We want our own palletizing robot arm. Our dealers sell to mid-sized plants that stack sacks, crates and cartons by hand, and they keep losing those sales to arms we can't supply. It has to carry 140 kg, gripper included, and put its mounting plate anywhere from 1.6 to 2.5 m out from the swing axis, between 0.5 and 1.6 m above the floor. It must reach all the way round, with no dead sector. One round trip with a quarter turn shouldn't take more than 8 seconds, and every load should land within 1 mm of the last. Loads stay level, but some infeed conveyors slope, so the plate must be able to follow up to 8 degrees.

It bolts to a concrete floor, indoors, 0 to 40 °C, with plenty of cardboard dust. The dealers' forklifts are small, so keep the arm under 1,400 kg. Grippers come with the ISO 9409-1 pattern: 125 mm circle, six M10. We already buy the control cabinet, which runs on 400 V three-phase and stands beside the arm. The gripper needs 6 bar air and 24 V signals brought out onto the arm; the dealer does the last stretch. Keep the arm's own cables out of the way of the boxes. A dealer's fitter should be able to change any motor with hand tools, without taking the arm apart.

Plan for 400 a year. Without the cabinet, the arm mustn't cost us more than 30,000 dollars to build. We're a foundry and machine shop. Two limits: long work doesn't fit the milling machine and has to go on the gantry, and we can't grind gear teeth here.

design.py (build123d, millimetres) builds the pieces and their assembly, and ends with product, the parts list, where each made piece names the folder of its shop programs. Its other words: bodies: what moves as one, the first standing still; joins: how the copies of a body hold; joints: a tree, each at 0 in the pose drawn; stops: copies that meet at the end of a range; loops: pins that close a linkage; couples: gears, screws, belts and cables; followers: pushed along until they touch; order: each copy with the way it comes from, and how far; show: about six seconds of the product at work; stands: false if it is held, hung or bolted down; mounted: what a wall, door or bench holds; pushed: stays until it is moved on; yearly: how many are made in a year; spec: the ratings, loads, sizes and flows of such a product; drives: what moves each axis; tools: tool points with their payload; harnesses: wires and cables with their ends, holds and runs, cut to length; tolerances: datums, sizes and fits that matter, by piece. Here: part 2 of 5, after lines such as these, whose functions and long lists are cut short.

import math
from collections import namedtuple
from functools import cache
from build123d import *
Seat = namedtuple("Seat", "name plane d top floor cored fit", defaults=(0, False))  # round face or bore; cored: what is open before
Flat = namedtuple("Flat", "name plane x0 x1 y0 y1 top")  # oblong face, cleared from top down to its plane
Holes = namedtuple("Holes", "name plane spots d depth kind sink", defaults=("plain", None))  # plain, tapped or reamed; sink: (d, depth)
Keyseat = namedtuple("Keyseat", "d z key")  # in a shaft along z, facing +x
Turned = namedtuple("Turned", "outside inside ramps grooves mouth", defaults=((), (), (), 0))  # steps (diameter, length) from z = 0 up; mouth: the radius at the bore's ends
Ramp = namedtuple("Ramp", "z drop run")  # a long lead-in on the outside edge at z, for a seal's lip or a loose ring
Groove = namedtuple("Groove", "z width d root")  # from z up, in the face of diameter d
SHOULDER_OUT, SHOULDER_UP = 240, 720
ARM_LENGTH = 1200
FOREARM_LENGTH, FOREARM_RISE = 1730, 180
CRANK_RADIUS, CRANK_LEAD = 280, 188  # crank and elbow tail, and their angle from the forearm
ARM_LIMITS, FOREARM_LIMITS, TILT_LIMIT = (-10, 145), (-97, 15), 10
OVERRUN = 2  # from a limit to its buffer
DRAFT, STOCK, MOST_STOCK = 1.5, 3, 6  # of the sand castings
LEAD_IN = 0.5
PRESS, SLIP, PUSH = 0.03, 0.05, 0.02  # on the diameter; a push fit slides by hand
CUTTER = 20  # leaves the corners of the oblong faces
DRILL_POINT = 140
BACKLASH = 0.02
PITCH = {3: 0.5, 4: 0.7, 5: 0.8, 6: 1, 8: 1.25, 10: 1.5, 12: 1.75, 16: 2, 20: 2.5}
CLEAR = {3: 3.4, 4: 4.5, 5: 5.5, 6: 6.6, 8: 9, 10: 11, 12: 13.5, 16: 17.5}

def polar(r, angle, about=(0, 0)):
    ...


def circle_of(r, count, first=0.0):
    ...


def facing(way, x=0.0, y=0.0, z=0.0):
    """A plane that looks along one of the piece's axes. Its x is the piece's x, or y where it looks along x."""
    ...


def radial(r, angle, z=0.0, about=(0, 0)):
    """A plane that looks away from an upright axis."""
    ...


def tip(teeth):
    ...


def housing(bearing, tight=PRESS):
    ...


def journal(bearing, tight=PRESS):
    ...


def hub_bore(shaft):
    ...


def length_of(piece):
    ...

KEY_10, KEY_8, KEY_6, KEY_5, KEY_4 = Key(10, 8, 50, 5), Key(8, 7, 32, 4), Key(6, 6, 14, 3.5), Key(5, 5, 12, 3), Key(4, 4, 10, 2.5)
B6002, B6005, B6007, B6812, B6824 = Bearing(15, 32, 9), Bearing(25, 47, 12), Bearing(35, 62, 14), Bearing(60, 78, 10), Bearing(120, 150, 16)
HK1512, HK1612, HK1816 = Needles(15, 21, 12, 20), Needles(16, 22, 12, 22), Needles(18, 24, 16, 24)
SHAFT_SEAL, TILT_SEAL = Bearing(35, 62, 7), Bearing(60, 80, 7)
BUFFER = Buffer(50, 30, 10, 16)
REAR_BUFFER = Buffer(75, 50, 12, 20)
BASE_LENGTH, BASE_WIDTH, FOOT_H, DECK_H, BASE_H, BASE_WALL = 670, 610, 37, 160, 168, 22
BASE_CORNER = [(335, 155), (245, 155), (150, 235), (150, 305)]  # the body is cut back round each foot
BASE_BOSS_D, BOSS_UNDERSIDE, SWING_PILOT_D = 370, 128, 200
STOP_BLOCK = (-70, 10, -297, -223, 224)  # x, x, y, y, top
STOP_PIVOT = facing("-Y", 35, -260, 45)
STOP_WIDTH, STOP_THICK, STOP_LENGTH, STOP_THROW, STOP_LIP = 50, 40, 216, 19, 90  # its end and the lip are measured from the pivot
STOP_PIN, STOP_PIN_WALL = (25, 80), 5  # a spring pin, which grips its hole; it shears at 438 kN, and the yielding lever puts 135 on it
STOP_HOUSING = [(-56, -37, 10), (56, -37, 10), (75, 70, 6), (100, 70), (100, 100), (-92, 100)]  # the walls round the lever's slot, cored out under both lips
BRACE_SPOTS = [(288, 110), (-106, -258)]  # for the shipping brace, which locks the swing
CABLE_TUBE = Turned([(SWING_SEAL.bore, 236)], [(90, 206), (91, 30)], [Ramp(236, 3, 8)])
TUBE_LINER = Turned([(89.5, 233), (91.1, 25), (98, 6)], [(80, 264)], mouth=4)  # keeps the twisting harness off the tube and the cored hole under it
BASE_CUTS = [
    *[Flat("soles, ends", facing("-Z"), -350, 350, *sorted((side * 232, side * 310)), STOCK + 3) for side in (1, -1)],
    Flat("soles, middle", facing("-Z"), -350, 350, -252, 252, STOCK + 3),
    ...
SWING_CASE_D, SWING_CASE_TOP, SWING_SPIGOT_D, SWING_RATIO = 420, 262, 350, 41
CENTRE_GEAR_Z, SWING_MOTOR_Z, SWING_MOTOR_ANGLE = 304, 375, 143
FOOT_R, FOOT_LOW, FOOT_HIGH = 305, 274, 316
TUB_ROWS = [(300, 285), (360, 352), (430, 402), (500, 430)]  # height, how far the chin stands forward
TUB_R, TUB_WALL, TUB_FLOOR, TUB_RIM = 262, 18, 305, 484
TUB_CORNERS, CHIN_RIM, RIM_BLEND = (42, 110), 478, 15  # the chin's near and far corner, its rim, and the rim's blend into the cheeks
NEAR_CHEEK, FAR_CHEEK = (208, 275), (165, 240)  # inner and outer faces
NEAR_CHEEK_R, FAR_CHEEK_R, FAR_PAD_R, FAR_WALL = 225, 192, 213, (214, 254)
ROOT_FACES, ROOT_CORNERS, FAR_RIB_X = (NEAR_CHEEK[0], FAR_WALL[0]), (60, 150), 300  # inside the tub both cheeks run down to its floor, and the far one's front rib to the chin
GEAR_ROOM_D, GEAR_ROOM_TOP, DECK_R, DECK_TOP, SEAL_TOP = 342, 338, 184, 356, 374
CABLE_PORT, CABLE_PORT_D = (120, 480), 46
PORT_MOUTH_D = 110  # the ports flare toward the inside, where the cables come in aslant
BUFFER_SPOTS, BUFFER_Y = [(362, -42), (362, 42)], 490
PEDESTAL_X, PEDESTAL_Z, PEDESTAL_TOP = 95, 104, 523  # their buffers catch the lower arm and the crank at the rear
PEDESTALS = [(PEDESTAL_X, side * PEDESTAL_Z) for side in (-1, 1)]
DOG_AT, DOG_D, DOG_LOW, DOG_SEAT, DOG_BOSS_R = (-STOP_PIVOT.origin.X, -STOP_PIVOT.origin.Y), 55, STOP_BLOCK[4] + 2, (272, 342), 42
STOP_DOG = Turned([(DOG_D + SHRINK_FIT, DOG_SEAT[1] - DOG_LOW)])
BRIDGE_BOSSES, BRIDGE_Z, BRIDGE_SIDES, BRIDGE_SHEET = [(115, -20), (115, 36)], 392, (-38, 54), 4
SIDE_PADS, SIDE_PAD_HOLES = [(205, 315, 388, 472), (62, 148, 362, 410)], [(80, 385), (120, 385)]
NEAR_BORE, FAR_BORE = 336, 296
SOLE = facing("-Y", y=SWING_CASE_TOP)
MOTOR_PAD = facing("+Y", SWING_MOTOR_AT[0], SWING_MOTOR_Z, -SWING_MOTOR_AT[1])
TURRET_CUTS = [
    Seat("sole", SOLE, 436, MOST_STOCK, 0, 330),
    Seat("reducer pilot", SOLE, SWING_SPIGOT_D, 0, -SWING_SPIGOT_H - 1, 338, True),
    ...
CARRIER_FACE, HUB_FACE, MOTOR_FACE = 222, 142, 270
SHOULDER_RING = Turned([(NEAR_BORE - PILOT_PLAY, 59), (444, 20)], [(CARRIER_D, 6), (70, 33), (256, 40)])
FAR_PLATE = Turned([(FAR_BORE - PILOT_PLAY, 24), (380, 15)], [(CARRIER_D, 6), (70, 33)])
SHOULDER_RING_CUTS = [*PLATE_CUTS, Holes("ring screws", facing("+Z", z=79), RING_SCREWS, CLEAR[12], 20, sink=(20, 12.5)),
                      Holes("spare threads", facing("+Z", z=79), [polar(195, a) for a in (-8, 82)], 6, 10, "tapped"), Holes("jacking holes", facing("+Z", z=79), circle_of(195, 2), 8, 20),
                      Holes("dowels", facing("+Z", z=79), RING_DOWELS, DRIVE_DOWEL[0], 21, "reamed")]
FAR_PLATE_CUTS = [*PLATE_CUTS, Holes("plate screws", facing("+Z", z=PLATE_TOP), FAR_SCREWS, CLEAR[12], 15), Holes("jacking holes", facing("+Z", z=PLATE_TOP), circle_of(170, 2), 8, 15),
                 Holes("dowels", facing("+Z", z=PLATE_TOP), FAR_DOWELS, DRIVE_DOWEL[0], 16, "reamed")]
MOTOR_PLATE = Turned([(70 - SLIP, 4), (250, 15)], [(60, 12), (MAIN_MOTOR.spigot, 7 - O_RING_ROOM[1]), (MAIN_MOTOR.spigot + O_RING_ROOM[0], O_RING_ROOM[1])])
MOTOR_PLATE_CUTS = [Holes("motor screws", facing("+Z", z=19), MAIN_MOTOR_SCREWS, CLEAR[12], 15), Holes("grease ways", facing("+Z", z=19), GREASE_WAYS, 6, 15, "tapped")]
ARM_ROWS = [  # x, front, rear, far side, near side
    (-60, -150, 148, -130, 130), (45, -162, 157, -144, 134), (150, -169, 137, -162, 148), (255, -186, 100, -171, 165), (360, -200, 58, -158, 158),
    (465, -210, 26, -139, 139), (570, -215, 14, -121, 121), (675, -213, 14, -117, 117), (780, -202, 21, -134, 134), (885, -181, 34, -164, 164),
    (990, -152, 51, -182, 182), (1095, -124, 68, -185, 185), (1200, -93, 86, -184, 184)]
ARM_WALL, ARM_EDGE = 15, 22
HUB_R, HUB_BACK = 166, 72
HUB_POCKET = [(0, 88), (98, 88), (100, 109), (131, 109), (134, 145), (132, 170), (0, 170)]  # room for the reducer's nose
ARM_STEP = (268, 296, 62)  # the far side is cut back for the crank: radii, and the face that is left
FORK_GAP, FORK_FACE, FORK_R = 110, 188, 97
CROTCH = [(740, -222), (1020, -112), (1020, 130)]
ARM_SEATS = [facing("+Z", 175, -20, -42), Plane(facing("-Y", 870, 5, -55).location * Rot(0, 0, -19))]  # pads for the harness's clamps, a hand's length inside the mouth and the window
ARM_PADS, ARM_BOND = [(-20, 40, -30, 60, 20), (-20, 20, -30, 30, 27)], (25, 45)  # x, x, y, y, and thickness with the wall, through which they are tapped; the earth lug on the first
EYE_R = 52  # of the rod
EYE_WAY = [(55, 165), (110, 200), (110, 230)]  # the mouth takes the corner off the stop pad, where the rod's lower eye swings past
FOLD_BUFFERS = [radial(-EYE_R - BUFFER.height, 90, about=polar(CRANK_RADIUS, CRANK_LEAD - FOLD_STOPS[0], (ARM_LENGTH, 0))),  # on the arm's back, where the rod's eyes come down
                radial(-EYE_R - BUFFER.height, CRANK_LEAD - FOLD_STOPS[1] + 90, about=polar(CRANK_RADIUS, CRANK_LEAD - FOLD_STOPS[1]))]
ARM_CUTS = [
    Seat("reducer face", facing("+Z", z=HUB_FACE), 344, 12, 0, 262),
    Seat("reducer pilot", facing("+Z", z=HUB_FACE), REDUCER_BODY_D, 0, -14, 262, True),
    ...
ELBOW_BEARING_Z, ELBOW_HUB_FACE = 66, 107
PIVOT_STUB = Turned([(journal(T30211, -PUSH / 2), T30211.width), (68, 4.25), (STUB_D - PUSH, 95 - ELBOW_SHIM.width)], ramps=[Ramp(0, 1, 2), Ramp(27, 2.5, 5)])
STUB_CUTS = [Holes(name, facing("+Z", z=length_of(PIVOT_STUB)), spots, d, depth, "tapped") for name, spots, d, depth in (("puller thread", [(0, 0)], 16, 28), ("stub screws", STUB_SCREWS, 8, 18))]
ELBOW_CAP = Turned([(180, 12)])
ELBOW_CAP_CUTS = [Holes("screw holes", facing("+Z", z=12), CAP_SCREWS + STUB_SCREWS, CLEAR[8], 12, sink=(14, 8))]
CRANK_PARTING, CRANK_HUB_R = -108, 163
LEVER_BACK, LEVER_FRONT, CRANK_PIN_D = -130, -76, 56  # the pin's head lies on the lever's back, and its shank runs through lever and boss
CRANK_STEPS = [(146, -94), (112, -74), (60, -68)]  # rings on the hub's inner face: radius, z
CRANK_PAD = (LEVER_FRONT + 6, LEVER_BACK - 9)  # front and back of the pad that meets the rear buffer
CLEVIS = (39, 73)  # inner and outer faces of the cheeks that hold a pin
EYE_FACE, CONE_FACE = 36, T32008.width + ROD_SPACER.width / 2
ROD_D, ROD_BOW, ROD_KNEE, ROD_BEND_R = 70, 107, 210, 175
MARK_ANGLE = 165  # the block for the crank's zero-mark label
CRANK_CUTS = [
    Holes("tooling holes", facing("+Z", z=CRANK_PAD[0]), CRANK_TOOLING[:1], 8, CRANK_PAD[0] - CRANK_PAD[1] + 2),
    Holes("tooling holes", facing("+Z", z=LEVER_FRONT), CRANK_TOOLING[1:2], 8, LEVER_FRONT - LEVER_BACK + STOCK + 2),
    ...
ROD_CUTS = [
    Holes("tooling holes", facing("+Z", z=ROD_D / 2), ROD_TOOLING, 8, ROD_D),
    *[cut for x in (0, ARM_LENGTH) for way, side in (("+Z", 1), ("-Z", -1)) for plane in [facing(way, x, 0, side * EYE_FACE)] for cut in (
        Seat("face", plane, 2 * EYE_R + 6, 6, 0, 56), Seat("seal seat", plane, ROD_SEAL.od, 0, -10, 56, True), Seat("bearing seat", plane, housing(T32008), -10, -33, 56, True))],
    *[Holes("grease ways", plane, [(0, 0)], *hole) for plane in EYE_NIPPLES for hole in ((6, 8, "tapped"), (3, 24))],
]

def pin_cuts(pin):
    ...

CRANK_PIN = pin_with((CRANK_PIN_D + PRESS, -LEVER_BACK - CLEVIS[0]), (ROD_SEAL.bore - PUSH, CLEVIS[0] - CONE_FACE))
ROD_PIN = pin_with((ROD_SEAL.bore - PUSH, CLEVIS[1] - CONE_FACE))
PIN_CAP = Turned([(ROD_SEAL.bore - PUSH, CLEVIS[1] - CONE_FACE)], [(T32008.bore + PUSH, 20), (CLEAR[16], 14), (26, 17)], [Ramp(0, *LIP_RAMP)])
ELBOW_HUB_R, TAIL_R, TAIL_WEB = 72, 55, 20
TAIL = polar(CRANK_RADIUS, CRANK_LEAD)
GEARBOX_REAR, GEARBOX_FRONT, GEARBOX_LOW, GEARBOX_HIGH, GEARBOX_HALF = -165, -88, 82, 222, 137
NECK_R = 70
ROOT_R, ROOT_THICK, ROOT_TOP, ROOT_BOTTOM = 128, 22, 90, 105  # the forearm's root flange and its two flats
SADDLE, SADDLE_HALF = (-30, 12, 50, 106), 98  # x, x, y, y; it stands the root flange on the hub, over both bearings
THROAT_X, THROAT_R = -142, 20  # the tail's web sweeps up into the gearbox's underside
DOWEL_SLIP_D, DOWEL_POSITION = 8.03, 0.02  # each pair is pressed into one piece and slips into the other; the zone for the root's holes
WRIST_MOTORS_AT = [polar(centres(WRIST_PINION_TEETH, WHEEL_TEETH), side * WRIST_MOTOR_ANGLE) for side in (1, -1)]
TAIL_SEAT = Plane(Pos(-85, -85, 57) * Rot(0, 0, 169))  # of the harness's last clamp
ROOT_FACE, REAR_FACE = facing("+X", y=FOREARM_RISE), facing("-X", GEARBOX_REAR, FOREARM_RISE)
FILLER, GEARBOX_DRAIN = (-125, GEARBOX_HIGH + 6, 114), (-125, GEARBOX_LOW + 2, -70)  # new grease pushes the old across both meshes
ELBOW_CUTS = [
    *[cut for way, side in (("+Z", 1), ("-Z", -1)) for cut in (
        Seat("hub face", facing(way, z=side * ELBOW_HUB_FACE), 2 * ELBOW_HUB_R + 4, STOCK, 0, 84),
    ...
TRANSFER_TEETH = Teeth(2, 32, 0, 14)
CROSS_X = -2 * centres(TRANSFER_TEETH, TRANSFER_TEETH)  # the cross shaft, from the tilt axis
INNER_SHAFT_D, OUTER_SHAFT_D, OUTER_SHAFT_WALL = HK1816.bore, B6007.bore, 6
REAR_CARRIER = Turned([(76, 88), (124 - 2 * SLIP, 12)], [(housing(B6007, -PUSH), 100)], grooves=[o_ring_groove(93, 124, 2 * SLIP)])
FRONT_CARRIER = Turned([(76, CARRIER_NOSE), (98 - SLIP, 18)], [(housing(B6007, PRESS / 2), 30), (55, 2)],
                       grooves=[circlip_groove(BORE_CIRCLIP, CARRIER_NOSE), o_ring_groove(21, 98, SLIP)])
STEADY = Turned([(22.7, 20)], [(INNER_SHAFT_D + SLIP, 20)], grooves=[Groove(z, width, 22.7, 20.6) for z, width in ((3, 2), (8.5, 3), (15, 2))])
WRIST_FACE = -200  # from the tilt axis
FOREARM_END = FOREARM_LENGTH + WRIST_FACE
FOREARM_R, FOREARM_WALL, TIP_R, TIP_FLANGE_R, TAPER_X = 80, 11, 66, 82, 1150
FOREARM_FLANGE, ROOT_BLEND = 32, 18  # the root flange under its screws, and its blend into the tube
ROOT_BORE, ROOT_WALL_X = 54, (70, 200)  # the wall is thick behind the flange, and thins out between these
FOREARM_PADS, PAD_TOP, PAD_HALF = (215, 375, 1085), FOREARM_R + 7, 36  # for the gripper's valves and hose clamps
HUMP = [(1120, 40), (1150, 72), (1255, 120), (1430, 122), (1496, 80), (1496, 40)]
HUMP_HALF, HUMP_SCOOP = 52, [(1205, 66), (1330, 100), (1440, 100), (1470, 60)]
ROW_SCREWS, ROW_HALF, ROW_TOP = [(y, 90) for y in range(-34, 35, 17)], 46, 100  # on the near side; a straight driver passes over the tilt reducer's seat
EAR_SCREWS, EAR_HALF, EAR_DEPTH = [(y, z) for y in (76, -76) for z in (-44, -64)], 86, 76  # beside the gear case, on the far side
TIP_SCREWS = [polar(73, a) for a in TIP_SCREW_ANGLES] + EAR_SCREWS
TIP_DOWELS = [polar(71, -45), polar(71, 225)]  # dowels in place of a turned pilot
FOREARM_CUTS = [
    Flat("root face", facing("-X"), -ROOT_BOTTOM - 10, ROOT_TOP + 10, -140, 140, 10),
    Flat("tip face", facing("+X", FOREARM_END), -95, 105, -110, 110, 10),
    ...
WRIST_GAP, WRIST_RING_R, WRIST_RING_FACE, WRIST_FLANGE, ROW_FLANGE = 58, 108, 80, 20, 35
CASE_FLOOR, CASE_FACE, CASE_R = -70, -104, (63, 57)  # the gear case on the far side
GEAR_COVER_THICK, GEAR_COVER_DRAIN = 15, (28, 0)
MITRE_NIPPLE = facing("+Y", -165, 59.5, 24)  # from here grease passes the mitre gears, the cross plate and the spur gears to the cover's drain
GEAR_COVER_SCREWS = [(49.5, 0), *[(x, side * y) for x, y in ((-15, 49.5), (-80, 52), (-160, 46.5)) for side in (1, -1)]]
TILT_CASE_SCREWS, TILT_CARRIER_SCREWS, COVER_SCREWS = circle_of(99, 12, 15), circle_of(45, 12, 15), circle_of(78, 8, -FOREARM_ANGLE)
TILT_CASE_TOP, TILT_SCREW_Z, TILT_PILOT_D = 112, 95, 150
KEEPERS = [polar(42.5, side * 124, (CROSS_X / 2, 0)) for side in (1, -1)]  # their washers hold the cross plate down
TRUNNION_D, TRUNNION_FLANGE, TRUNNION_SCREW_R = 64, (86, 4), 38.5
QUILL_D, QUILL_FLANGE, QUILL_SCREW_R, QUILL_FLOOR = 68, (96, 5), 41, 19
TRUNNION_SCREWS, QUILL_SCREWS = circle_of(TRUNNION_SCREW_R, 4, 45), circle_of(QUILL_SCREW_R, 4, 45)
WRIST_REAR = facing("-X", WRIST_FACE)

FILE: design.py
WRIST_CUTS = [
    Flat("cover face", facing("-Z", z=CASE_FACE), -205, 70, -75, 75, 6),
    *[Seat("gear room", facing("-Z", x, 0, CASE_FLOOR), d, 34, 0) for x, d in ((CROSS_X, 100), (CROSS_X / 2, 78), (0, TRUNNION_FLANGE[0] + 1))],
    *[Seat("keeper room", facing("-Z", *spot, CASE_FLOOR), 22, 34, 0) for spot in KEEPERS],
    Seat("cross plate recess", facing("-Z", CROSS_X, 0, CASE_FLOOR), 98.5, 0, -3, 82),
    Seat("cross plate seat", facing("-Z", CROSS_X, 0, CASE_FLOOR), 92, -3, -44, 82, True),
    Seat("cross shaft bearing", facing("-Z", CROSS_X, 0, 37), housing(B6002, PRESS / 2), 0, -10, 0, True),
    Seat("cross shaft relief", facing("-Z", CROSS_X, 0, 37), 26, -10, -11),
    Seat("trunnion recess", facing("-Z", z=CASE_FLOOR), TRUNNION_FLANGE[0] + 1, 0, -TRUNNION_FLANGE[1]),
    Seat("trunnion seat", facing("-Z", z=CASE_FLOOR), TRUNNION_D, -TRUNNION_FLANGE[1], -13, 0, True),
    Holes("trunnion screws", facing("-Z", z=CASE_FLOOR + TRUNNION_FLANGE[1]), TRUNNION_SCREWS, 4, 8.3, "tapped"),
    Holes("idler pin", facing("-Z", z=CASE_FLOOR), [(CROSS_X / 2, 0)], HK1612.bore - PRESS, 11.2, "reamed"),
    Holes("keeper screws", facing("-Z", z=CASE_FLOOR), KEEPERS, 5, 8.3, "tapped"),
    Holes("cover screws", facing("-Z", z=CASE_FACE), GEAR_COVER_SCREWS, 5, 13, "tapped"),
    Seat("reducer face", facing("+Z", z=WRIST_RING_FACE), 2 * WRIST_RING_R + 12, STOCK, 0, 138),
    Seat("reducer pilot", facing("+Z", z=WRIST_RING_FACE), TILT_PILOT_D, 0, -23, 138, True),
    Holes("reducer screws", facing("+Z", z=WRIST_RING_FACE), TILT_CASE_SCREWS, 8, 22, "tapped"),
    Flat("forearm face", WRIST_REAR, -92, 92, -ROW_TOP - 10, 100, 10),
    Seat("carrier seat", WRIST_REAR, 98, 0, -18, 82, True),
    Seat("mitre room", WRIST_REAR, 92, -18, -46, 82),
    Holes("dowels", WRIST_REAR, [(y, -z) for y, z in TIP_DOWELS], DOWEL_SLIP_D, 11, "reamed"),
    *[Holes("wrist screws", WRIST_REAR, [(y, -z) for y, z in spots], CLEAR[8], thick + 2) for spots, thick in ((TIP_SCREWS, WRIST_FLANGE), (ROW_SCREWS, ROW_FLANGE))],
    Holes("grease way", MITRE_NIPPLE, [(0, 0)], 6, 26, "tapped"),
    *[Seat("screw seats", facing("+X", WRIST_FACE + ROW_FLANGE, y, ROW_TOP + 7), 56, 5, 0) for y, _ in ROW_SCREWS],
    *[Seat("screw seats", facing("+X", WRIST_FACE + WRIST_FLANGE, math.copysign(EAR_HALF + 7, y), z), 56, 5, 0) for y, z in TIP_SCREWS],
]
GEAR_COVER_CUTS = [
    Flat("joint face", facing("+Z"), -205, 70, -75, 75, 6),
    *[Seat("bearing seat", facing("+Z", x), housing(B6002, PRESS / 2), 0, -B6002.width, 0, True) for x in (CROSS_X, 0)],
    *[Seat("shaft relief", facing("+Z", x), 26, -B6002.width, -B6002.width - 1) for x in (CROSS_X, 0)],
    Holes("idler pin", facing("+Z"), [(CROSS_X / 2, 0)], HK1612.bore, 5.2, "reamed"),
    Holes("screw holes", facing("-Z", z=-GEAR_COVER_THICK), GEAR_COVER_SCREWS, CLEAR[5], GEAR_COVER_THICK, sink=(10, 6)),
    Holes("drain", facing("-Z", z=-GEAR_COVER_THICK), [GEAR_COVER_DRAIN], 6, GEAR_COVER_THICK, "tapped", (16, 6)),
]
CROSS_PLATE = Turned([(98, 3), (92.05, 10.5)], [(42, 2), (B6005.od, 11.5)])  # just tight when the wrist is warm
CROSS_PLATE_CUTS = [Holes("grease ways", facing("-Z"), circle_of(36, 4, 45), 8, length_of(CROSS_PLATE))]
TRUNNION = Turned([TRUNNION_FLANGE, (TRUNNION_D - PUSH, 10), (journal(B6812, -PUSH / 2), 23)], [(B6005.od, 12), (42, 4), (B6005.od, 21)], [Ramp(37, 2, 4)])
TRUNNION_CUTS = [Holes("screw holes", facing("-Z"), TRUNNION_SCREWS, CLEAR[4], TRUNNION_FLANGE[1]),
                 Holes("jacking threads", facing("-Z"), circle_of(TRUNNION_SCREW_R, 2, 90), 4, TRUNNION_FLANGE[1], "tapped")]
CROSS_SLEEVE = Turned([(tip(TRANSFER_TEETH), 14), (31, 4), (B6005.bore, 30.5)], [(housing(HK1512), HK1512.width), (16, 36.5)])
TILT_SLEEVE = Turned([(tip(TRANSFER_TEETH), 14), (31, 2), (B6005.bore, 49)], [(housing(HK1512), HK1512.width), (16, 53)])
CROSS_SLEEVE_KEYS, TILT_SLEEVE_KEYS = [Keyseat(B6005.bore, 39, KEY_4)], [Keyseat(B6005.bore, 57.5, KEY_4)]
SHAFT_END = CASE_FACE - B6002.width
CROSS_SHAFT = Turned([(B6002.bore, 132), (INNER_SHAFT_D, 17), (20, 2), (B6002.bore, 8)])
TILT_SHAFT = Turned([(B6002.bore, 193)])
CROSS_SHAFT_KEYS = [Keyseat(B6002.bore, 18, KEY_5), Keyseat(INNER_SHAFT_D, 141, KEY_6)]
TILT_SHAFT_KEYS = [Keyseat(B6002.bore, z, KEY_5) for z in (18, 183)]
TRANSFER_GEAR = Turned([(tip(TRANSFER_TEETH), 14)], [(hub_bore(B6002.bore), 14)])
IDLER_TEETH = TRANSFER_TEETH._replace(start=1.3)
IDLER = Turned([(30, 1.3), (tip(IDLER_TEETH), 14), (30, 1.3)], [(housing(HK1612), 16.6)])
WRIST_COVER = Turned([(130 - SLIP, 3), (180, 18)], [(116, 11), (0, 10)])
WRIST_COVER_CUTS = [Holes("screw holes", facing("+Z", z=21), COVER_SCREWS, CLEAR[5], 18, sink=(10, 6)), Holes("grease way", facing("+Z", z=21), [(0, 0)], 6, 10, "tapped")]

# tilt body and output: y up, the flange below
TILT_HUB_R, TILT_HALF, TILT_NOSE, TILT_FOOT_R, TILT_FOOT = 58, 55, 100, 112, (-135, -115)
OUTPUT_D, OUTPUT_H, OUTPUT_CARRIER_D = 200, 40, 124
OUTPUT_SCREWS, FLANGE_SCREWS = circle_of(90, 12, 15), circle_of(32, 12)
OUTPUT_DRAIN = radial(OUTPUT_D / 2 - 4, 60, 22)
TILT_BEARING_Z, OUTPUT_PILOT_H = TILT_SEAL.width + 1 - TILT_HALF, 9
# The flange's last mitre gear and the reducer's input gear sit on a shaft with two bearings of its own, in a quill in the tilt body
QUILL_NOSE = facing("-Z", z=7)
QUILL = Turned([(60, QUILL_NOSE.origin.Z), QUILL_FLANGE, (QUILL_D - PUSH, 38), (56, 40)], [(B6005.od, B6005.width), (42, 66), (B6005.od, B6005.width)])
QUILL_CUTS = [Holes("screw holes", QUILL_NOSE, QUILL_SCREWS, CLEAR[5], QUILL_FLANGE[1]), Holes("jacking threads", QUILL_NOSE, circle_of(QUILL_SCREW_R, 2), 5, QUILL_FLANGE[1], "tapped")]
FLANGE_SHAFT = Turned([(INNER_SHAFT_D, 18), (B6005.bore, 91), (31, 7), (INNER_SHAFT_D, 18)])
FLANGE_SHAFT_KEYS = [Keyseat(INNER_SHAFT_D, z, KEY_6) for z in (9.5, length_of(FLANGE_SHAFT) - 9)]
TILT_SOLE = facing("-Y", y=TILT_FOOT[0])
TILT_PORTS = [(-62, 22), (-8, 22)]  # drain and fill, on the nose
TILT_BODY_CUTS = [
    Seat("carrier face", facing("+Z", z=TILT_HALF), 122, 6, 0, 40),
    Seat("carrier pilot", facing("+Z", z=TILT_HALF), 50, 0, -6, 40, True),
    Holes("carrier screws", facing("+Z", z=TILT_HALF), TILT_CARRIER_SCREWS, 10, 17, "tapped"),
    Seat("far face", facing("-Z", z=-TILT_HALF), 122, 6, 0, 64),
    Seat("seal seat", facing("-Z", z=TILT_BEARING_Z), TILT_SEAL.od, TILT_HALF + TILT_BEARING_Z, 0, 64, True),
    Seat("bearing seat", facing("-Z", z=-TILT_HALF), housing(B6812), -TILT_HALF - TILT_BEARING_Z, -TILT_HALF - TILT_BEARING_Z - B6812.width, 64, True),
    Seat("sole", TILT_SOLE, 2 * TILT_FOOT_R + 8, 8, 0, 62),
    Seat("reducer pilot", TILT_SOLE, TILT_PILOT_D, 0, -OUTPUT_PILOT_H, 62, True),
    Seat("quill recess", TILT_SOLE, QUILL_FLANGE[0] + 2, -OUTPUT_PILOT_H, -QUILL_FLOOR, 62),
    Seat("quill seat", TILT_SOLE, QUILL_D, -QUILL_FLOOR, -58, 62, True),
    Holes("quill screws", TILT_SOLE.offset(-QUILL_FLOOR), QUILL_SCREWS, 5, 13, "tapped"),
    Holes("reducer screws", TILT_SOLE, OUTPUT_SCREWS, 8, 15, "tapped"),
    Holes("grease ports", facing("+X", TILT_NOSE + 1), TILT_PORTS, 6, 14, "tapped", (16, 4)),
    Holes("grease ways", facing("+X", TILT_NOSE - 14), TILT_PORTS, 5, 66),
]
TOOL_FLANGE = Turned([(160, 25)], [(OUTPUT_CARRIER_D, 3), (0, 14), (80, 8)])  # ISO 9409-1-125-6-M10
TOOL_FLANGE_CUTS = [
    Holes("tool screws", facing("+Z", z=25), circle_of(62.5, 6, 30), 10, 15, "tapped"),
    Holes("tool dowel", facing("+Z", z=25), [(62.5, 0)], 10, 10, "reamed"),
    Holes("carrier screws", facing("+Z", z=17), FLANGE_SCREWS, CLEAR[8], 14, sink=(14, 8)),
]


# ---------------------------------------------------------------- modelling aids
UP = (Align.CENTER, Align.CENTER, Align.MIN)
DOWN = (Align.CENTER, Align.CENTER, Align.MAX)


def outline(points, radius=0):
    """A face through the points, with its corners rounded by radius or by a point's own third number."""
    corners = [p[:2] for p in points]
    if sum(a[0] * b[1] - a[1] * b[0] for a, b in zip(corners, corners[1:] + corners[:1])) < 0:
        corners.reverse()
    with BuildSketch() as sketch:
        Polygon(*corners, align=None)
        for x, y, *own in points:
            if r := own[0] if own else radius:
                fillet(sketch.vertices().sort_by_distance((x, y, 0))[0], r)
    return sketch.sketch.face()


def oblong(x0, x1, y0, y1, radius=0):
    return outline([(x0, y0), (x1, y0), (x1, y1), (x0, y1)], radius)


def lever(a, ra, b, rb):
    """A face round two circles."""
    way = math.degrees(math.atan2(b[1] - a[1], b[0] - a[0]))
    side = math.degrees(math.acos((ra - rb) / math.dist(a, b)))
    with BuildSketch() as sketch:
        with BuildLine():
            first = ThreePointArc(polar(ra, way + side, a), polar(ra, way + 180, a), polar(ra, way - side, a))
            second = ThreePointArc(polar(rb, way - side, b), polar(rb, way, b), polar(rb, way + side, b))
            Line(first @ 1, second @ 0)
            Line(second @ 1, first @ 0)
        make_face()
    return sketch.sketch.face()


def disc(r, about=(0, 0)):
    return Face(Wire.make_circle(r, Plane((*about, 0))))


def drafted(face, z0, z1, edge=0, draft=DRAFT):
    """The face, drawn from z0 to z1 with draft; edge rounds its far rim."""
    with BuildPart() as solid:
        extrude(face, abs(z1 - z0), dir=(0, 0, 1), taper=draft)
        if edge:
            fillet(solid.faces().sort_by(Axis.Z)[-1].edges(), edge)
    return (solid.part if z1 > z0 else solid.part.mirror(Plane.XY)).moved(Pos(0, 0, z0))


def both_ways(face, low, high, edge=0):
    """The face, drawn to both sides of the parting at z = 0."""
    return drafted(face, 0, high, edge) + drafted(face, 0, low, edge)


def spun(points, plane=Plane.XY):
    """Points (r, z), revolved about the plane's z."""
    with BuildPart() as solid:
        revolve(Plane.XZ * outline(points), Axis.Z)
    return solid.part.moved(plane.location)


def rod(d, z0, z1, plane=Plane.XY):
    return Solid.make_cylinder(d / 2, z1 - z0, plane.offset(z0))


def contour(steps, outward, ramps=()):
    """The points (r, z) along stepped diameters, with a lead-in on each standing edge."""
    points, z = [], 0
    for k, (d, length) in enumerate(steps):
        r = d / 2
        for end, other in ((0, k - 1), (1, k + 1)):
            drop = outward * (r - steps[other][0] / 2) if 0 <= other < len(steps) else math.inf
            edge = z + end * length
            if d and drop > 1.5 * LEAD_IN:
                deep, long = next(((ramp.drop, ramp.run) for ramp in ramps if math.isclose(ramp.z, edge, abs_tol=0.01)), (LEAD_IN, LEAD_IN))
                pair = [(r - outward * deep, edge), (r, edge + (-long if end else long))]
                points += pair[::-1] if end else pair
            else:
                points.append((r, edge))
        z += length
    return points


def turned(piece):
    length = length_of(piece)
    bore = [(piece.inside[0][0] / 2, z, piece.mouth) for z in (0, length)] if piece.mouth else contour(piece.inside or [(0, length)], -1)
    return spun(contour(piece.outside, 1, piece.ramps) + bore[::-1])


def drilled_depth(holes):
    """To the end of the drill's full diameter."""
    return holes.depth + {"plain": 0.5, "reamed": 1, "tapped": 2 * PITCH.get(holes.d, 0)}[holes.kind]


def drill_size(holes):
    return {"plain": holes.d, "reamed": round(holes.d) - 0.25, "tapped": holes.d - PITCH.get(holes.d, 0)}[holes.kind]


def cutters(cut):
    """What a machined feature takes away."""
    if isinstance(cut, Seat):
        r = cut.d / 2
        mouth = [(r, cut.top - LEAD_IN), (r + 2 * LEAD_IN, cut.top + LEAD_IN), (0, cut.top + LEAD_IN)] if cut.fit else [(r, cut.top), (0, cut.top)]
        return [spun([(0, cut.floor), (r, cut.floor), *mouth], cut.plane)]
    if isinstance(cut, Flat):
        return [Solid.extrude(cut.plane * oblong(cut.x0, cut.x1, cut.y0, cut.y1, CUTTER / 2), cut.plane.z_dir * cut.top)]
    if isinstance(cut, Groove):
        root, mouth = cut.root / 2, cut.d - cut.root / 2
        return [spun([(root, cut.z), (mouth, cut.z), (mouth, cut.z + cut.width), (root, cut.z + cut.width)])]
    if isinstance(cut, Keyseat):
        return [Plane((cut.d / 2 - cut.key.sunk, 0, cut.z), x_dir=(0, 0, 1), z_dir=(1, 0, 0)) * make_key(cut.key)]
    r, core, deep = cut.d / 2, drill_size(cut) / 2, drilled_depth(cut)
    mouth = [(0, 1), (cut.sink[0] / 2, 1), (cut.sink[0] / 2, -cut.sink[1]), (r, -cut.sink[1])] if cut.sink else [(0, 1), (r, 1)]
    step = [] if cut.kind == "plain" else [(r, -cut.depth), (core, -cut.depth)]
    tool = spun([*mouth, *step, (core, -deep), (0, -deep - core / math.tan(math.radians(DRILL_POINT / 2)))])
    return [tool.moved(cut.plane.location * Pos(x, y)) for x, y in cut.spots]


def machine(cuts):
    """Takes the features out of the part that is being built."""
    if cuts:
        add([tool for cut in cuts for tool in cutters(cut)], mode=Mode.SUBTRACT)


def flank(module, count, backlash):
    """Points (r, half the tooth's angle) up a 20 degree involute, from root to tip."""
    pitch = module * count / 2
    base, root = pitch * math.cos(math.radians(20)), pitch - 1.25 * module
    roll = lambda r: math.tan(math.acos(min(base / r, 1))) - math.acos(min(base / r, 1))
    low = max(base, root)
    radii = [root] * (root < base) + [low + (pitch + module - low) * f for f in (0, 0.4, 1)]
    return [(r, math.degrees((math.pi * module / 2 - backlash) / (2 * pitch) + roll(pitch) - roll(r))) for r in radii]


def toothed(teeth):
    """The face of a spur gear; one tooth points along +x."""
    side, step, edges = flank(teeth.module, teeth.count, BACKLASH * teeth.module), 360 / teeth.count, []
    for k in range(teeth.count):
        left, right = [polar(r, k * step + a) for r, a in side], [polar(r, (k + 1) * step - a) for r, a in side]
        root = [*left[-3::-1], *right[:-2]]
        edges += [Edge.make_three_point_arc(*left[:-4:-1]), *map(Edge.make_line, root, root[1:]), Edge.make_three_point_arc(*right[-3:]),
                  Edge.make_line(right[-1], polar(side[-1][0], (k + 1) * step + side[-1][1]))]
    return Face(Wire(edges))


def keyway_top(d, key):
    return round(d / 2 - key.sunk + key.h + 0.3, 1)


def cut_keyway(d, key, z0, z1):
    with Locations((0, 0, z0)):
        Box(keyway_top(d, key), key.w, z1 - z0, align=(Align.MIN, Align.CENTER, Align.MIN), mode=Mode.SUBTRACT)


def turned_piece(piece, cuts=()):
    with BuildPart() as part:
        add(turned(piece))
        machine([*piece.grooves, *cuts])
    return part.part


def spur_gear(piece, teeth, key=None, cuts=()):
    root = tip(teeth) - 5 * teeth.module
    with BuildPart() as gear:
        add(turned(piece._replace(outside=[(min(d, root), length) for d, length in piece.outside])))
        if key:
            cut_keyway(min(piece.inside)[0], key, 0, length_of(piece))
        machine(cuts)
        rim = Face(toothed(teeth).outer_wire(), [Wire.make_circle(root / 2 - 1)])
        extrude(Pos(0, 0, teeth.start) * rim, teeth.width, dir=(0, 0, 1))
    return gear.part


def roof(plane, reach, depth=40):
    """What lies beyond a face that stands along the pull: its stock rises toward the parting, for draft."""
    ridge = MOST_STOCK - 0.1
    eaves = ridge - reach * math.tan(math.radians(1.05))
    section = outline([(-reach, eaves), (0, ridge), (reach, eaves), (reach, depth), (-reach, depth)])
    return Solid.extrude(plane.location * (Plane.YZ.offset(-reach) * section), plane.x_dir * 2 * reach)


# ---------------------------------------------------------------- castings
def base_plan(inset, radius):
    ease = (1, 0.4)
    shifts = [(1, 1), ease[::-1], ease, (1, 1)]
    corner = [(x - inset * u, y - inset * v) for (x, y), (u, v) in zip(BASE_CORNER, shifts)]
    half = corner + [(-x, y) for x, y in corner[::-1]]
    return outline(half + [(-x, -y) for x, y in half], radius)


@cache
def base_body():
    with BuildPart() as base:
        add(drafted(oblong(-BASE_LENGTH / 2, BASE_LENGTH / 2, -BASE_WIDTH / 2, BASE_WIDTH / 2, 35), -STOCK, FOOT_H, 2))
        add(drafted(base_plan(-0.5, 20), -STOCK, DECK_H, 8))
        add(drafted(disc(BASE_BOSS_D / 2), DECK_H - 1, BASE_H + STOCK, draft=15))
        add(drafted(oblong(*STOP_BLOCK[:4], 8), DECK_H - 10, STOP_BLOCK[4], 3))
        for spot in BRACE_SPOTS:
            add(drafted(disc(24, spot), DECK_H - 1, DECK_H + 12, 2, 5))
    return base.part


@cache
def base_core():
    """The hollow under the deck."""
    with BuildPart() as core:
        add(drafted(base_plan(BASE_WALL, 20), -STOCK, DECK_H - BASE_WALL, 10, 2))
        add(drafted(base_plan(BASE_WALL, 20), -STOCK, -50, draft=5))
        add(drafted(disc(170), DECK_H - BASE_WALL + 1, BOSS_UNDERSIDE, draft=30), mode=Mode.SUBTRACT)  # under the carrier's screws
        extrude(STOP_PIVOT * outline(STOP_HOUSING), STOP_PIN[1] / 2 + 4, both=True, mode=Mode.SUBTRACT)  # round the stop lever's slot
        add(drafted(oblong(290, 360, -21, 21, 10), -STOCK, 72, 6, 2))  # drain notch
        add(drafted(oblong(-370, -280, -50, 50, 20), -STOCK, 122, 14, 2))  # cable way
        add(spun([(0, 120), (48, 120), (46, 195), (0, 195)]))
    return core.part


def stop_core():
    """The slot that the stop lever lies in: open below, and flared above its round lips so that the lever can bend."""
    lean, deck, half_gap = math.radians(STOP_THROW), DECK_H - STOP_PIVOT.origin.Z, STOP_THICK / 2 + 1
    foot, lip = [((STOP_WIDTH / 2 + y * math.sin(lean)) / math.cos(lean), y) for y in (25, STOP_LIP)]
    mouth = lip[0] + 1.8 * (deck - STOP_LIP)
    half = [(foot[0], -40), foot, (*lip, 25), (mouth, deck)]
    with BuildPart() as core:
        extrude(STOP_PIVOT * outline(half + [(-x, *rest) for x, *rest in half[::-1]]), half_gap, both=True)
        add(drafted(oblong(-mouth - 10, mouth, -half_gap - 2.5, half_gap + 2.5), DECK_H - 1, STOP_BLOCK[4] + 12).moved(Pos(STOP_PIVOT.origin.X, STOP_PIVOT.origin.Y)))
    return core.part


def make_base():
    with BuildPart() as base:
        add(base_body())
        add([base_core(), stop_core()], mode=Mode.SUBTRACT)
        machine(BASE_CUTS)
    return base.part


def tub(inset, rows, corners, flats=None):
    """The turret's waist: round behind, with a chin that leans forward. Flats narrow it at the near and the far side."""
    r, sections = TUB_R - inset, []
    for y, chin in rows:
        x = chin - 1.3 * inset
        with BuildSketch(facing("+Y", y=y)) as plan:
            with BuildLine():
                ThreePointArc((0, r - 14), (-r, 0), (0, -r))
                Polyline((0, -r), (x - 14, -r), (x, 0), (x - 14, r - 14), (0, r - 14))
            make_face()
            if flats:
                add(oblong(-TUB_R, chin, -flats[0], flats[1]), mode=Mode.INTERSECT)
            for side, radius in zip((-r, r), corners):
                fillet(plan.vertices().sort_by_distance((x, side, 0))[0], radius)
        sections.append(plan.sketch.face().outer_wire())
    return Solid.make_loft(sections)


def cheek(r, front, back, foot):
    """A cheek's side: an arc over the shoulder axis from one angle to the other, then down through the foot's points."""
    axis = (SHOULDER_OUT, SHOULDER_UP)
    with BuildSketch() as side:
        with BuildLine():
            ThreePointArc(polar(r, front, axis), polar(r, (front + back) / 2, axis), polar(r, back, axis))
            Polyline(polar(r, back, axis), *foot, polar(r, front, axis))
        make_face()
        for x, y in foot:
            fillet(side.vertices().sort_by_distance((x, y, 0))[0], 30)
    return side.sketch.face()


def tangent(r, point, side):
    """The angle at which a line from the point touches a circle about the shoulder axis."""
    x, y = point[0] - SHOULDER_OUT, point[1] - SHOULDER_UP
    return math.degrees(math.atan2(y, x) + side * math.acos(r / math.hypot(x, y))) + 360 * (side < 0)


@cache
def turret_body():
    upright, axis = facing("+Y"), (SHOULDER_OUT, SHOULDER_UP)
    lean = math.tan(math.radians(DRAFT))
    near_foot, far_foot = [(-70, 440), (90, 440), (130, 325), (290, 325), (408, 490)], [(-75, 440), (110, 360), (290, 360), (385, 500)]
    near_r, far_r = NEAR_CHEEK_R + NEAR_CHEEK[1] * lean + 4, FAR_CHEEK_R + FAR_CHEEK[1] * lean
    with BuildPart() as turret:
        add(spun([(0, 245), (215, 245), (216, FOOT_LOW - 8), (FOOT_R, FOOT_LOW, 4), (FOOT_R, FOOT_HIGH, 16), (TUB_R - 20, FOOT_HIGH + 12), (0, FOOT_HIGH + 12)], upright))
        lip = spun([(200, 250), (FOOT_R + 3, 250), (FOOT_R + 3, FOOT_LOW + 8, 3), (200, FOOT_LOW + 22)], upright)
        add(lip & both_ways(oblong(222, 400, SWING_CASE_TOP, 400), -FOOT_R, FOOT_R))
        add(roof(SOLE, 320), mode=Mode.SUBTRACT)
        add(tub(0, TUB_ROWS, TUB_CORNERS))
        add(drafted(cheek(near_r, tangent(near_r, near_foot[-1], 1), tangent(near_r, near_foot[0], -1), near_foot), 0, NEAR_CHEEK[1] - 3, 8))
        add(drafted(disc(NEAR_CHEEK_R - 6, axis), NEAR_CHEEK[1] - 4, NEAR_CHEEK[1] + STOCK, draft=5))
        add([drafted(oblong(*pad, 8), TUB_R - 4, NEAR_CHEEK[1], 1.5, 5) for pad in SIDE_PADS])
        add(drafted(cheek(far_r, tangent(far_r, far_foot[-1], 1), tangent(far_r, far_foot[0], -1), far_foot), 0, -FAR_CHEEK[1] - STOCK, 3))
        add(drafted(cheek(FAR_PAD_R + FAR_WALL[1] * lean, -50, 47, [(300, 880), (180, 520), (180, 372), (285, 372)]), 0, -FAR_WALL[1]))
        add(drafted(oblong(-292, -48, 290, 392, 14), 0, -258) & rod(2 * FOOT_R + 16, 280, 400, upright))  # under the swing motor
        add(drafted(oblong(DOG_AT[0] - DOG_BOSS_R - 12, DOG_AT[0] + DOG_BOSS_R + 12, 292, DOG_SEAT[1] + 22, 20), 0, -FOOT_R) & rod(2 * FOOT_R - 2, 280, 400, upright))  # round the stop dog
    return turret.part


@cache
def turret_core():
    """The room between the cheeks and in the tub, with the gear room below it."""
    upright, axis = facing("+Y"), Plane((SHOULDER_OUT, SHOULDER_UP, 0))
    with BuildPart() as core:
        add(tub(TUB_WALL, [(TUB_FLOOR, 291), *TUB_ROWS[1:]], ROOT_CORNERS, ROOT_FACES))
        add(drafted(oblong(-330, 366, TUB_RIM + 2, 700, 20), 0, -FAR_WALL[0]) - rod(2 * FAR_CHEEK_R + 12, -300, 1, axis))
        add(drafted(oblong(FAR_RIB_X, 440, 360, 700), -FAR_CHEEK[0], -TUB_R, draft=-DRAFT), mode=Mode.SUBTRACT)  # the far cheek's front rib
        add(both_ways(oblong(-100, 520, CHIN_RIM, 1000, 40), -FAR_CHEEK[0], NEAR_CHEEK[0], RIM_BLEND))
        add(both_ways(oblong(-335, -62, TUB_RIM - 2, 560, 12), -275, 285))
        add(spun([(0, 290), (DECK_R, 290), (DECK_R, DECK_TOP, 8), (96, DECK_TOP), (92, SEAL_TOP), (0, SEAL_TOP)], upright), mode=Mode.SUBTRACT)
        add(rod(236, -90, 20, MOTOR_PAD), mode=Mode.SUBTRACT)
        add(drafted(oblong(-345, -42, SWING_MOTOR_Z + STOCK, 510, 20), 0, -280))
        add(both_ways(outline([(328, BUFFER_Y + 3), (328, 462), (400, 430), (408, BUFFER_Y + 3)], 6), -80, 80), mode=Mode.SUBTRACT)  # ledge for the buffers
        head = REAR_BUFFER.d / 2
        pedestal = [(0, DECK_TOP - 1), (26, DECK_TOP - 1), (26, PEDESTAL_TOP - 35), (head, PEDESTAL_TOP - 12), (head, PEDESTAL_TOP + 2), (0, PEDESTAL_TOP + 2)]
        add([spun(pedestal, facing("+Y", x, 0, z)) for x, z in PEDESTALS], mode=Mode.SUBTRACT)
        add([rod(30, DECK_TOP - 1, BRIDGE_Z + 2, facing("+Y", x, 0, -y)) for x, y in BRIDGE_BOSSES], mode=Mode.SUBTRACT)
        add(spun([(0, 215), (GEAR_ROOM_D / 2, 232), (GEAR_ROOM_D / 2, GEAR_ROOM_TOP, 3), (55, GEAR_ROOM_TOP), (55, 400), (0, 400)], upright))
        add(spun([(0, -90), (76, -90, 6), (76, -32, 6), (53, -32), (53, 30), (0, 30)], MOTOR_PAD))
        for side in (1, -1):
            x, y = polar(250, SWING_MOTOR_ANGLE + 14 * side)
            add(spun([(0, 288), (38, 288, 6), (38, 343, 6), (0, 343)], facing("+Y", x, 0, -y)))
        add(spun([(0, -290), (FAR_BORE / 2 - 6, -290), (FAR_BORE / 2 - 3, -190), (170, -190), (172, -160), (NEAR_BORE / 2 - 3, 200), (NEAR_BORE / 2 - 6, 320), (0, 320)], axis))
        r = CABLE_PORT_D / 2
        add([spun([(0, 200), (PORT_MOUTH_D / 2, 200), (r + 0.5, out - 60), (r - 1, out), (0, out)], facing(way, *CABLE_PORT)) for way, out in (("+Z", 305), ("-Z", 290))])
    return core.part


def make_turret():
    with BuildPart() as turret:
        add(turret_body())
        add(turret_core(), mode=Mode.SUBTRACT)
        machine(TURRET_CUTS)
    return turret.part

def arm_loft(rows, inset):
    """A box section with round edges and draft from the middle plane."""
    lean, sections = math.tan(math.radians(DRAFT)), []
    for x, front, rear, far, near in rows:
        front, rear, far, near = front + inset, rear - inset, far + inset, near - inset
        edge = ARM_EDGE - 0.7 * inset
        corners = [(front, 0), (front - far * lean, far, edge), (rear + far * lean, far, edge), (rear, 0), (rear - near * lean, near, edge), (front + near * lean, near, edge)]
        sections.append((Plane.YZ.offset(x) * outline(corners)).outer_wire())
    return Solid.make_loft(sections)


def crank_room(wall):
    inner, outer, face = ARM_STEP
    return spun([(0, wall - face), (inner + wall, wall - face, 14 + wall), (outer + wall, -180), (0, -180)])


def fork_gap(wall):
    (x0, y0), (x1, y1), (x2, y2) = CROTCH
    side = outline([(x0 - 3 * wall, y0), (x1 - wall, y1 + 0.7 * wall, 25), (x2 - wall, y2), (ARM_LENGTH + 150, y2), (ARM_LENGTH + 150, y0 - 30), (x0 - 3 * wall, y0 - 30)])
    return both_ways(side, -FORK_GAP - wall, FORK_GAP + wall)


def stop_pad(angle):
    """The side of a pad that lies flat on a pedestal's buffer when its link stands at this angle."""
    x, y = PEDESTAL_X - SHOULDER_OUT, PEDESTAL_TOP + REAR_BUFFER.height - SHOULDER_UP
    return Rot(0, 0, -angle) * oblong(x - REAR_BUFFER.d / 2, x + REAR_BUFFER.d / 2, y, y + 120, 8)


@cache
def arm_body():
    with BuildPart() as arm:
        add(arm_loft(ARM_ROWS, 0))
        add(crank_room(0), mode=Mode.SUBTRACT)
        add(both_ways(disc(HUB_R + 4), 2 - ARM_STEP[2], HUB_FACE + STOCK))
        add(drafted(stop_pad(ARM_LIMITS[1] + OVERRUN), 0, PEDESTAL_Z + REAR_BUFFER.d / 2 - 1, 3))
        add([rod(BUFFER.d + 4, -75, 0, plane) & both_ways(Plane(plane.origin, x_dir=plane.z_dir, z_dir=(0, 0, 1)) * oblong(-90, 0, -40, 40), -40, 40) for plane in FOLD_BUFFERS])
        add(spun(HUB_POCKET), mode=Mode.SUBTRACT)
        add(both_ways(disc(FORK_R + 4, (ARM_LENGTH, 0)), -FORK_FACE - STOCK, FORK_FACE + STOCK, 5))
    return arm.part


@cache
def arm_core():
    """The hollow, with the open mouth at the shoulder and the gap of the fork."""
    elbow = Plane((ARM_LENGTH, 0, 0))
    with BuildPart() as core:
        add(arm_loft(ARM_ROWS, ARM_WALL))
        add(crank_room(ARM_WALL), mode=Mode.SUBTRACT)
        add(rod(2 * HUB_R, HUB_BACK, 200), mode=Mode.SUBTRACT)
        add(fork_gap(ARM_WALL), mode=Mode.SUBTRACT)
        add(rod(2 * FORK_R - 20, -200, 200, elbow), mode=Mode.SUBTRACT)
        add([Solid.extrude(seat * oblong(*pad[:4], 8), seat.z_dir * -pad[4]) for seat, pad in zip(ARM_SEATS, ARM_PADS)], mode=Mode.SUBTRACT)
        add(both_ways(oblong(960, 1050, -100, 10, 20), -80, 80, 14))  # the harness leaves here
        add(fork_gap(0))
        add(both_ways(outline([(-48, -200), (-48, -60, 40), (55, 60, 40), *EYE_WAY, (-220, EYE_WAY[-1][1]), (-220, -200)]), -80, HUB_BACK))
        add(both_ways(disc(40, (ARM_LENGTH, 0)), -225, 225))
    return core.part


def make_lower_arm():
    with BuildPart() as arm:
        add(arm_body())
        add(arm_core(), mode=Mode.SUBTRACT)
        machine(ARM_CUTS)
    return arm.part


@cache
def crank_body():
    eye = (CRANK_RADIUS, 0)
    with BuildPart() as crank:
        add(drafted(disc(CRANK_HUB_R), CRANK_PARTING, -HUB_FACE - STOCK))
        for r, z in CRANK_STEPS:
            add(drafted(disc(r), CRANK_PARTING, z, 4, 3))
        for z, pad in zip((LEVER_FRONT, LEVER_BACK - STOCK), CRANK_PAD):
            add(drafted(lever((70, 0), 85, eye, EYE_R - 2), CRANK_PARTING, z, 3))
            add(drafted(stop_pad(FOREARM_LIMITS[1] + CRANK_LEAD + OVERRUN), CRANK_PARTING, pad, 3))
        add(spun([(0, -CLEVIS[0]), (EYE_R - 11, -CLEVIS[0], 3), (EYE_R - 10, LEVER_FRONT, 3.5), (EYE_R - 6.5, LEVER_FRONT), (EYE_R - 6.5, CRANK_PARTING), (0, CRANK_PARTING)], Plane((*eye, 0))))
        add(drafted(oblong(150, 186, -30, 30, 6), CRANK_PARTING, -160, 3).moved(Rot(0, 0, MARK_ANGLE)))
    return crank.part


def crank_cores():
    r = CRANK_PIN_D / 2 - STOCK
    bore = [(0, LEVER_BACK - 28), (r - 2, LEVER_BACK - 28), (r, LEVER_BACK - STOCK), (r, -CLEVIS[0] - 6), (r + 5, -CLEVIS[0] - 2), (r + 3, 25 - CLEVIS[0]), (0, 25 - CLEVIS[0])]
    return [spun(HUB_POCKET, facing("-Z")), spun(bore, Plane((CRANK_RADIUS, 0, 0)))]


def make_crank():
    with BuildPart() as crank:
        add(crank_body())
        add(crank_cores(), mode=Mode.SUBTRACT)
        machine(CRANK_CUTS)
    return crank.part


@cache
def rod_body():
    eyes = [(0, 0), (ARM_LENGTH, 0)]
    with BuildPart() as link:
        with BuildLine() as path:
            FilletPolyline(eyes[0], (ROD_KNEE, ROD_BOW), (ARM_LENGTH - ROD_KNEE, ROD_BOW), eyes[1], radius=ROD_BEND_R)
        with BuildSketch(Plane((0, 0, 0), x_dir=(0, 0, 1), z_dir=(ROD_KNEE, ROD_BOW, 0))):
            Circle(ROD_D / 2)
        sweep(path=path.line)
        for eye in eyes:
            add(both_ways(disc(EYE_R, eye), -EYE_FACE - STOCK, EYE_FACE + STOCK, 2))
            add(spun([(0, -45), (30.5, -45), (29, 0), (30.5, 45), (0, 45)], Plane((*eye, 0))), mode=Mode.SUBTRACT)
    return link.part


def make_rod():
    with BuildPart() as link:
        add(rod_body())
        machine(ROD_CUTS)
    return link.part


def root_flange(plane, *behind):
    """The flange between elbow housing and forearm, with its face on the plane. behind: the points (r, depth) that follow its rim."""
    flange = spun([(0, 12), (ROOT_R, 12), *[(r, -depth, *own) for r, depth, *own in behind], (0, -behind[-1][1])], plane)
    y, reach = plane.origin.Y, behind[-1][1] + 30
    return (flange & both_ways(oblong(-reach, reach, y - ROOT_BOTTOM, y + ROOT_TOP), -140, 140)) - roof(plane, 135)


def tail_web():
    with BuildSketch() as web:
        add(lever((0, 0), ELBOW_HUB_R - 8, TAIL, TAIL_R - 4))
        add(outline([(-60, 0), (-60, 100), (GEARBOX_REAR, 100), (GEARBOX_REAR, GEARBOX_LOW), (THROAT_X, GEARBOX_LOW), (THROAT_X, 0)]))
        fillet(web.vertices().filter_by_position(Axis.X, THROAT_X - 1, THROAT_X + 1), THROAT_R)
    return web.sketch.face()


@cache
def elbow_body():
    with BuildPart() as elbow:
        add(root_flange(ROOT_FACE, (ROOT_R, ROOT_THICK, 4), (NECK_R + 2, ROOT_THICK + 6, 6), (NECK_R - 2, 60)))
        add(rod(2 * NECK_R, GEARBOX_REAR - 12, -10, ROOT_FACE))
        add(both_ways(oblong(GEARBOX_REAR - 30, GEARBOX_FRONT, GEARBOX_LOW - 3, GEARBOX_HIGH, 16), -GEARBOX_HALF, GEARBOX_HALF, 10))
        add(roof(REAR_FACE, 145), mode=Mode.SUBTRACT)
        add(drafted(oblong(FILLER[0] - 16, FILLER[0] + 16, GEARBOX_HIGH - 20, FILLER[1] + 6, 6), 0, FILLER[2] + 12))
        add(both_ways(disc(ELBOW_HUB_R), -ELBOW_HUB_FACE - STOCK, ELBOW_HUB_FACE + STOCK, 2))
        add(both_ways(outline([(-8, 20), (-8, 130), (-140, 130), (-140, 70), (-60, 10)], 10), -40, 40, 6))
        add(both_ways(oblong(*SADDLE, 4), -SADDLE_HALF, SADDLE_HALF) - roof(ROOT_FACE, 135))
        add(both_ways(tail_web(), -TAIL_WEB, TAIL_WEB, 6))
        add(both_ways(lever(polar(205, CRANK_LEAD), TAIL_R + 3, TAIL, TAIL_R), -CLEVIS[1] + 3, CLEVIS[1] - 3, 8))
        add(both_ways(disc(44, TAIL), -CLEVIS[1] - STOCK, CLEVIS[1] + STOCK))
        add(both_ways(TAIL_SEAT.offset(-TAIL_SEAT.origin.Z) * oblong(-17, 17, -28, 28, 8), -12, TAIL_SEAT.origin.Z + STOCK))
    return elbow.part


@cache
def elbow_cores():
    with BuildPart() as gears:
        add(spun([(0, GEARBOX_REAR + 11.5), (37, GEARBOX_REAR + 11.5), (39, GEARBOX_REAR + 6), (56, GEARBOX_REAR + 6), (56, 50), (0, 58)], ROOT_FACE))
        for y, z in WRIST_MOTORS_AT:
            add(spun([(0, -64), (51, -64, 6), (51, 20), (0, 20)], facing("-X", GEARBOX_REAR, FOREARM_RISE + y, z)))
        add(both_ways(oblong(GEARBOX_REAR - 45, GEARBOX_REAR, GEARBOX_LOW + 10, GEARBOX_HIGH - 12), -124, 124) & roof(REAR_FACE, 145, 60))
    pivot = both_ways(disc(45), -145, 145)
    clevis = both_ways(outline([(-370, -140), (-370, 60), (-216, 60), (-216, -50, 20), (-140, -100), (-140, -140)]), -CLEVIS[0], CLEVIS[0])
    return gears.part, pivot, clevis


def make_elbow_housing():
    with BuildPart() as elbow:
        add(elbow_body())
        for core in elbow_cores():
            add(core, mode=Mode.SUBTRACT)
        machine(ELBOW_CUTS)
    return elbow.part


@cache
def forearm_body():
    end = FOREARM_END
    with BuildPart() as forearm:
        add(root_flange(facing("-X"), (ROOT_R, FOREARM_FLANGE + 1, 4), (FOREARM_R + 7, FOREARM_FLANGE + 4, ROOT_BLEND), (FOREARM_R, 190, 300), (FOREARM_R, TAPER_X, 500),
                        (TIP_R, end - 30, 5), (TIP_FLANGE_R, end - 26, 3), (TIP_FLANGE_R, end + 12)))
        add(drafted(oblong(end - 27, end + 15, -EAR_HALF, EAR_HALF, 8), 0, -EAR_DEPTH, 5))
        add(drafted(oblong(end - 27, end + 15, -ROW_HALF, ROW_HALF, 8), 0, ROW_TOP, 4))
        add(roof(facing("+X", end), ROW_TOP + 5), mode=Mode.SUBTRACT)
        for x in FOREARM_PADS:
            add(both_ways(oblong(x - 28, x + 28, 50, PAD_TOP + STOCK, 8), -PAD_HALF, PAD_HALF, 5))
        hump = both_ways(outline(HUMP, 14), -HUMP_HALF, HUMP_HALF, 8)
        add(hump - [drafted(outline(HUMP_SCOOP, 8), side * (HUMP_HALF + 1), side * 9, 4, 3) for side in (1, -1)])
        add(both_ways(outline([(TAPER_X, -60), (TAPER_X, -77), (end - 12, -80), (end - 12, -60)]), -14, 14))  # keel
        for y, half in ((6, 77), (-34, 69)):  # ribs along both sides
            add(both_ways(oblong(TAPER_X + 20, end - 10, y - 9, y + 9, 8), -half, half, 4))
    return forearm.part


@cache
def forearm_core():
    bore, end = FOREARM_R - FOREARM_WALL, FOREARM_END
    return spun([(0, -100), (ROOT_BORE, -92), (ROOT_BORE, ROOT_WALL_X[0], 60), (bore, ROOT_WALL_X[1], 60), (bore, TAPER_X), (TIP_R - FOREARM_WALL, end - 34, 6), (42, end - 20), (42, end + 90), (0, end + 96)], facing("+X"))


def make_forearm():
    with BuildPart() as forearm:
        add(forearm_body())
        add(forearm_core(), mode=Mode.SUBTRACT)
        machine(FOREARM_CUTS)
    return forearm.part


def gear_case(inset=0):
    return lever((CROSS_X, 0), CASE_R[0] - inset, (0, 0), CASE_R[1] - inset)


@cache
def wrist_body():
    with BuildPart() as wrist:
        add(spun([(0, 12), (TIP_FLANGE_R, 12), (TIP_FLANGE_R, -WRIST_FLANGE, 2), (0, -WRIST_FLANGE - 9)], WRIST_REAR))
        add(drafted(oblong(WRIST_FACE - 15, WRIST_FACE + WRIST_FLANGE + 4, -EAR_HALF, EAR_HALF, 6), 0, -EAR_DEPTH, 3))
        add(drafted(oblong(WRIST_FACE - 15, WRIST_FACE + ROW_FLANGE + 4, -ROW_HALF, ROW_HALF, 8), 0, ROW_TOP, 4))
        add(roof(WRIST_REAR, ROW_TOP + 5), mode=Mode.SUBTRACT)
        add(drafted(gear_case(-2.5), 0, CASE_FACE - STOCK))
        add(both_ways(oblong(WRIST_FACE + 6, -60, -60, 60, 14), -46, 54, 12))
        add(drafted(oblong(-134, -60, -56, 56, 20), 0, WRIST_RING_FACE - 4, 8))
        add(drafted(disc(WRIST_RING_R + 2), 0, WRIST_RING_FACE + STOCK))
    return wrist.part


@cache
def wrist_cores():
    fork = both_ways(outline([(140, -140), (140, 140), (-135, 140), (-135, 64), (-70, 60, 30), (-70, -56, 50), (-160, -56, 10), (-168, -70), (-168, -140)]), -WRIST_GAP, WRIST_GAP)
    fork += drafted(disc(TILT_PILOT_D / 2 - 4), WRIST_GAP - 1, WRIST_RING_FACE + 25)
    with BuildPart() as gears:
        add(spun([(0, -70), (42, -70), (42, 45), (0, 51)], WRIST_REAR))
        add(rod(86, CASE_FLOOR - 8, 37, Plane((CROSS_X, 0, 0))))
        add(drafted(lever((CROSS_X, 0), 46, (0, 0), 31), CASE_FLOOR - STOCK, CASE_FACE - 30))
    return fork, gears.part


def make_wrist_housing():
    with BuildPart() as wrist:
        add(wrist_body())
        for core in wrist_cores():
            add(core, mode=Mode.SUBTRACT)
        machine(WRIST_CUTS)
    return wrist.part


def gear_cover_body():
    return drafted(gear_case(), STOCK, -GEAR_COVER_THICK, 3)


def make_gear_cover():
    with BuildPart() as cover:
        add(gear_cover_body())
        machine(GEAR_COVER_CUTS)
    return cover.part


@cache
def tilt_body():
    low, high = TILT_FOOT
    with BuildPart() as body:
        add(spun([(0, low - 12), (TILT_FOOT_R, low - 12), (TILT_FOOT_R, high - 2, 4), (0, high + 8)], facing("+Y")))
        add(roof(TILT_SOLE, 120), mode=Mode.SUBTRACT)
        add(both_ways(outline([(-52, low + 3, 16), (TILT_NOSE, low + 3, 16), (TILT_NOSE, 52, 34), (-52, 52, 50)]), 3 - TILT_HALF, TILT_HALF - 3, 13))
        add(both_ways(disc(TILT_HUB_R + 1), -TILT_HALF - STOCK, TILT_HALF + STOCK))
    return body.part


@cache
def tilt_core():
    with BuildPart() as core:
        add(spun([(0, -85), (34, -85), (36, 0), (34, 33, 4), (21, 33), (19.5, 85), (0, 85)]))
        add(spun([(0, -180), (32, -175), (32, 0), (0, 0)], facing("+Y")))
    return core.part


def make_tilt_body():
    with BuildPart() as body:
        add(tilt_body())
        add(tilt_core(), mode=Mode.SUBTRACT)
        machine(TILT_BODY_CUTS)
    return body.part


# ---------------------------------------------------------------- turned pieces and gears
def make_cable_tube():
    return turned_piece(CABLE_TUBE)


def make_tube_liner():
    return turned_piece(TUBE_LINER)


def make_stop_dog():
    return turned_piece(STOP_DOG)


def make_shoulder_ring():
    return turned_piece(SHOULDER_RING, SHOULDER_RING_CUTS)


def make_far_plate():
    return turned_piece(FAR_PLATE, FAR_PLATE_CUTS)


def make_motor_plate():
    return turned_piece(MOTOR_PLATE, MOTOR_PLATE_CUTS)


def make_pivot_stub():
    return turned_piece(PIVOT_STUB, STUB_CUTS)


def make_elbow_cap():
    return turned_piece(ELBOW_CAP, ELBOW_CAP_CUTS)


def make_crank_pin():
    return turned_piece(CRANK_PIN, pin_cuts(CRANK_PIN))


def make_rod_pin():
    return turned_piece(ROD_PIN, pin_cuts(ROD_PIN))


def make_pin_cap():
    return turned_piece(PIN_CAP)


def make_rear_carrier():
    return turned_piece(REAR_CARRIER)


def make_front_carrier():
    return turned_piece(FRONT_CARRIER)


def make_steady():
    return turned_piece(STEADY)


def make_cross_plate():
    return turned_piece(CROSS_PLATE, CROSS_PLATE_CUTS)


def make_trunnion():
    return turned_piece(TRUNNION, TRUNNION_CUTS)


def make_cross_shaft():
    return turned_piece(CROSS_SHAFT, CROSS_SHAFT_KEYS)


def make_tilt_shaft():
    return turned_piece(TILT_SHAFT, TILT_SHAFT_KEYS)


def make_quill():
    return turned_piece(QUILL, QUILL_CUTS)


def make_flange_shaft():
    return turned_piece(FLANGE_SHAFT, FLANGE_SHAFT_KEYS)
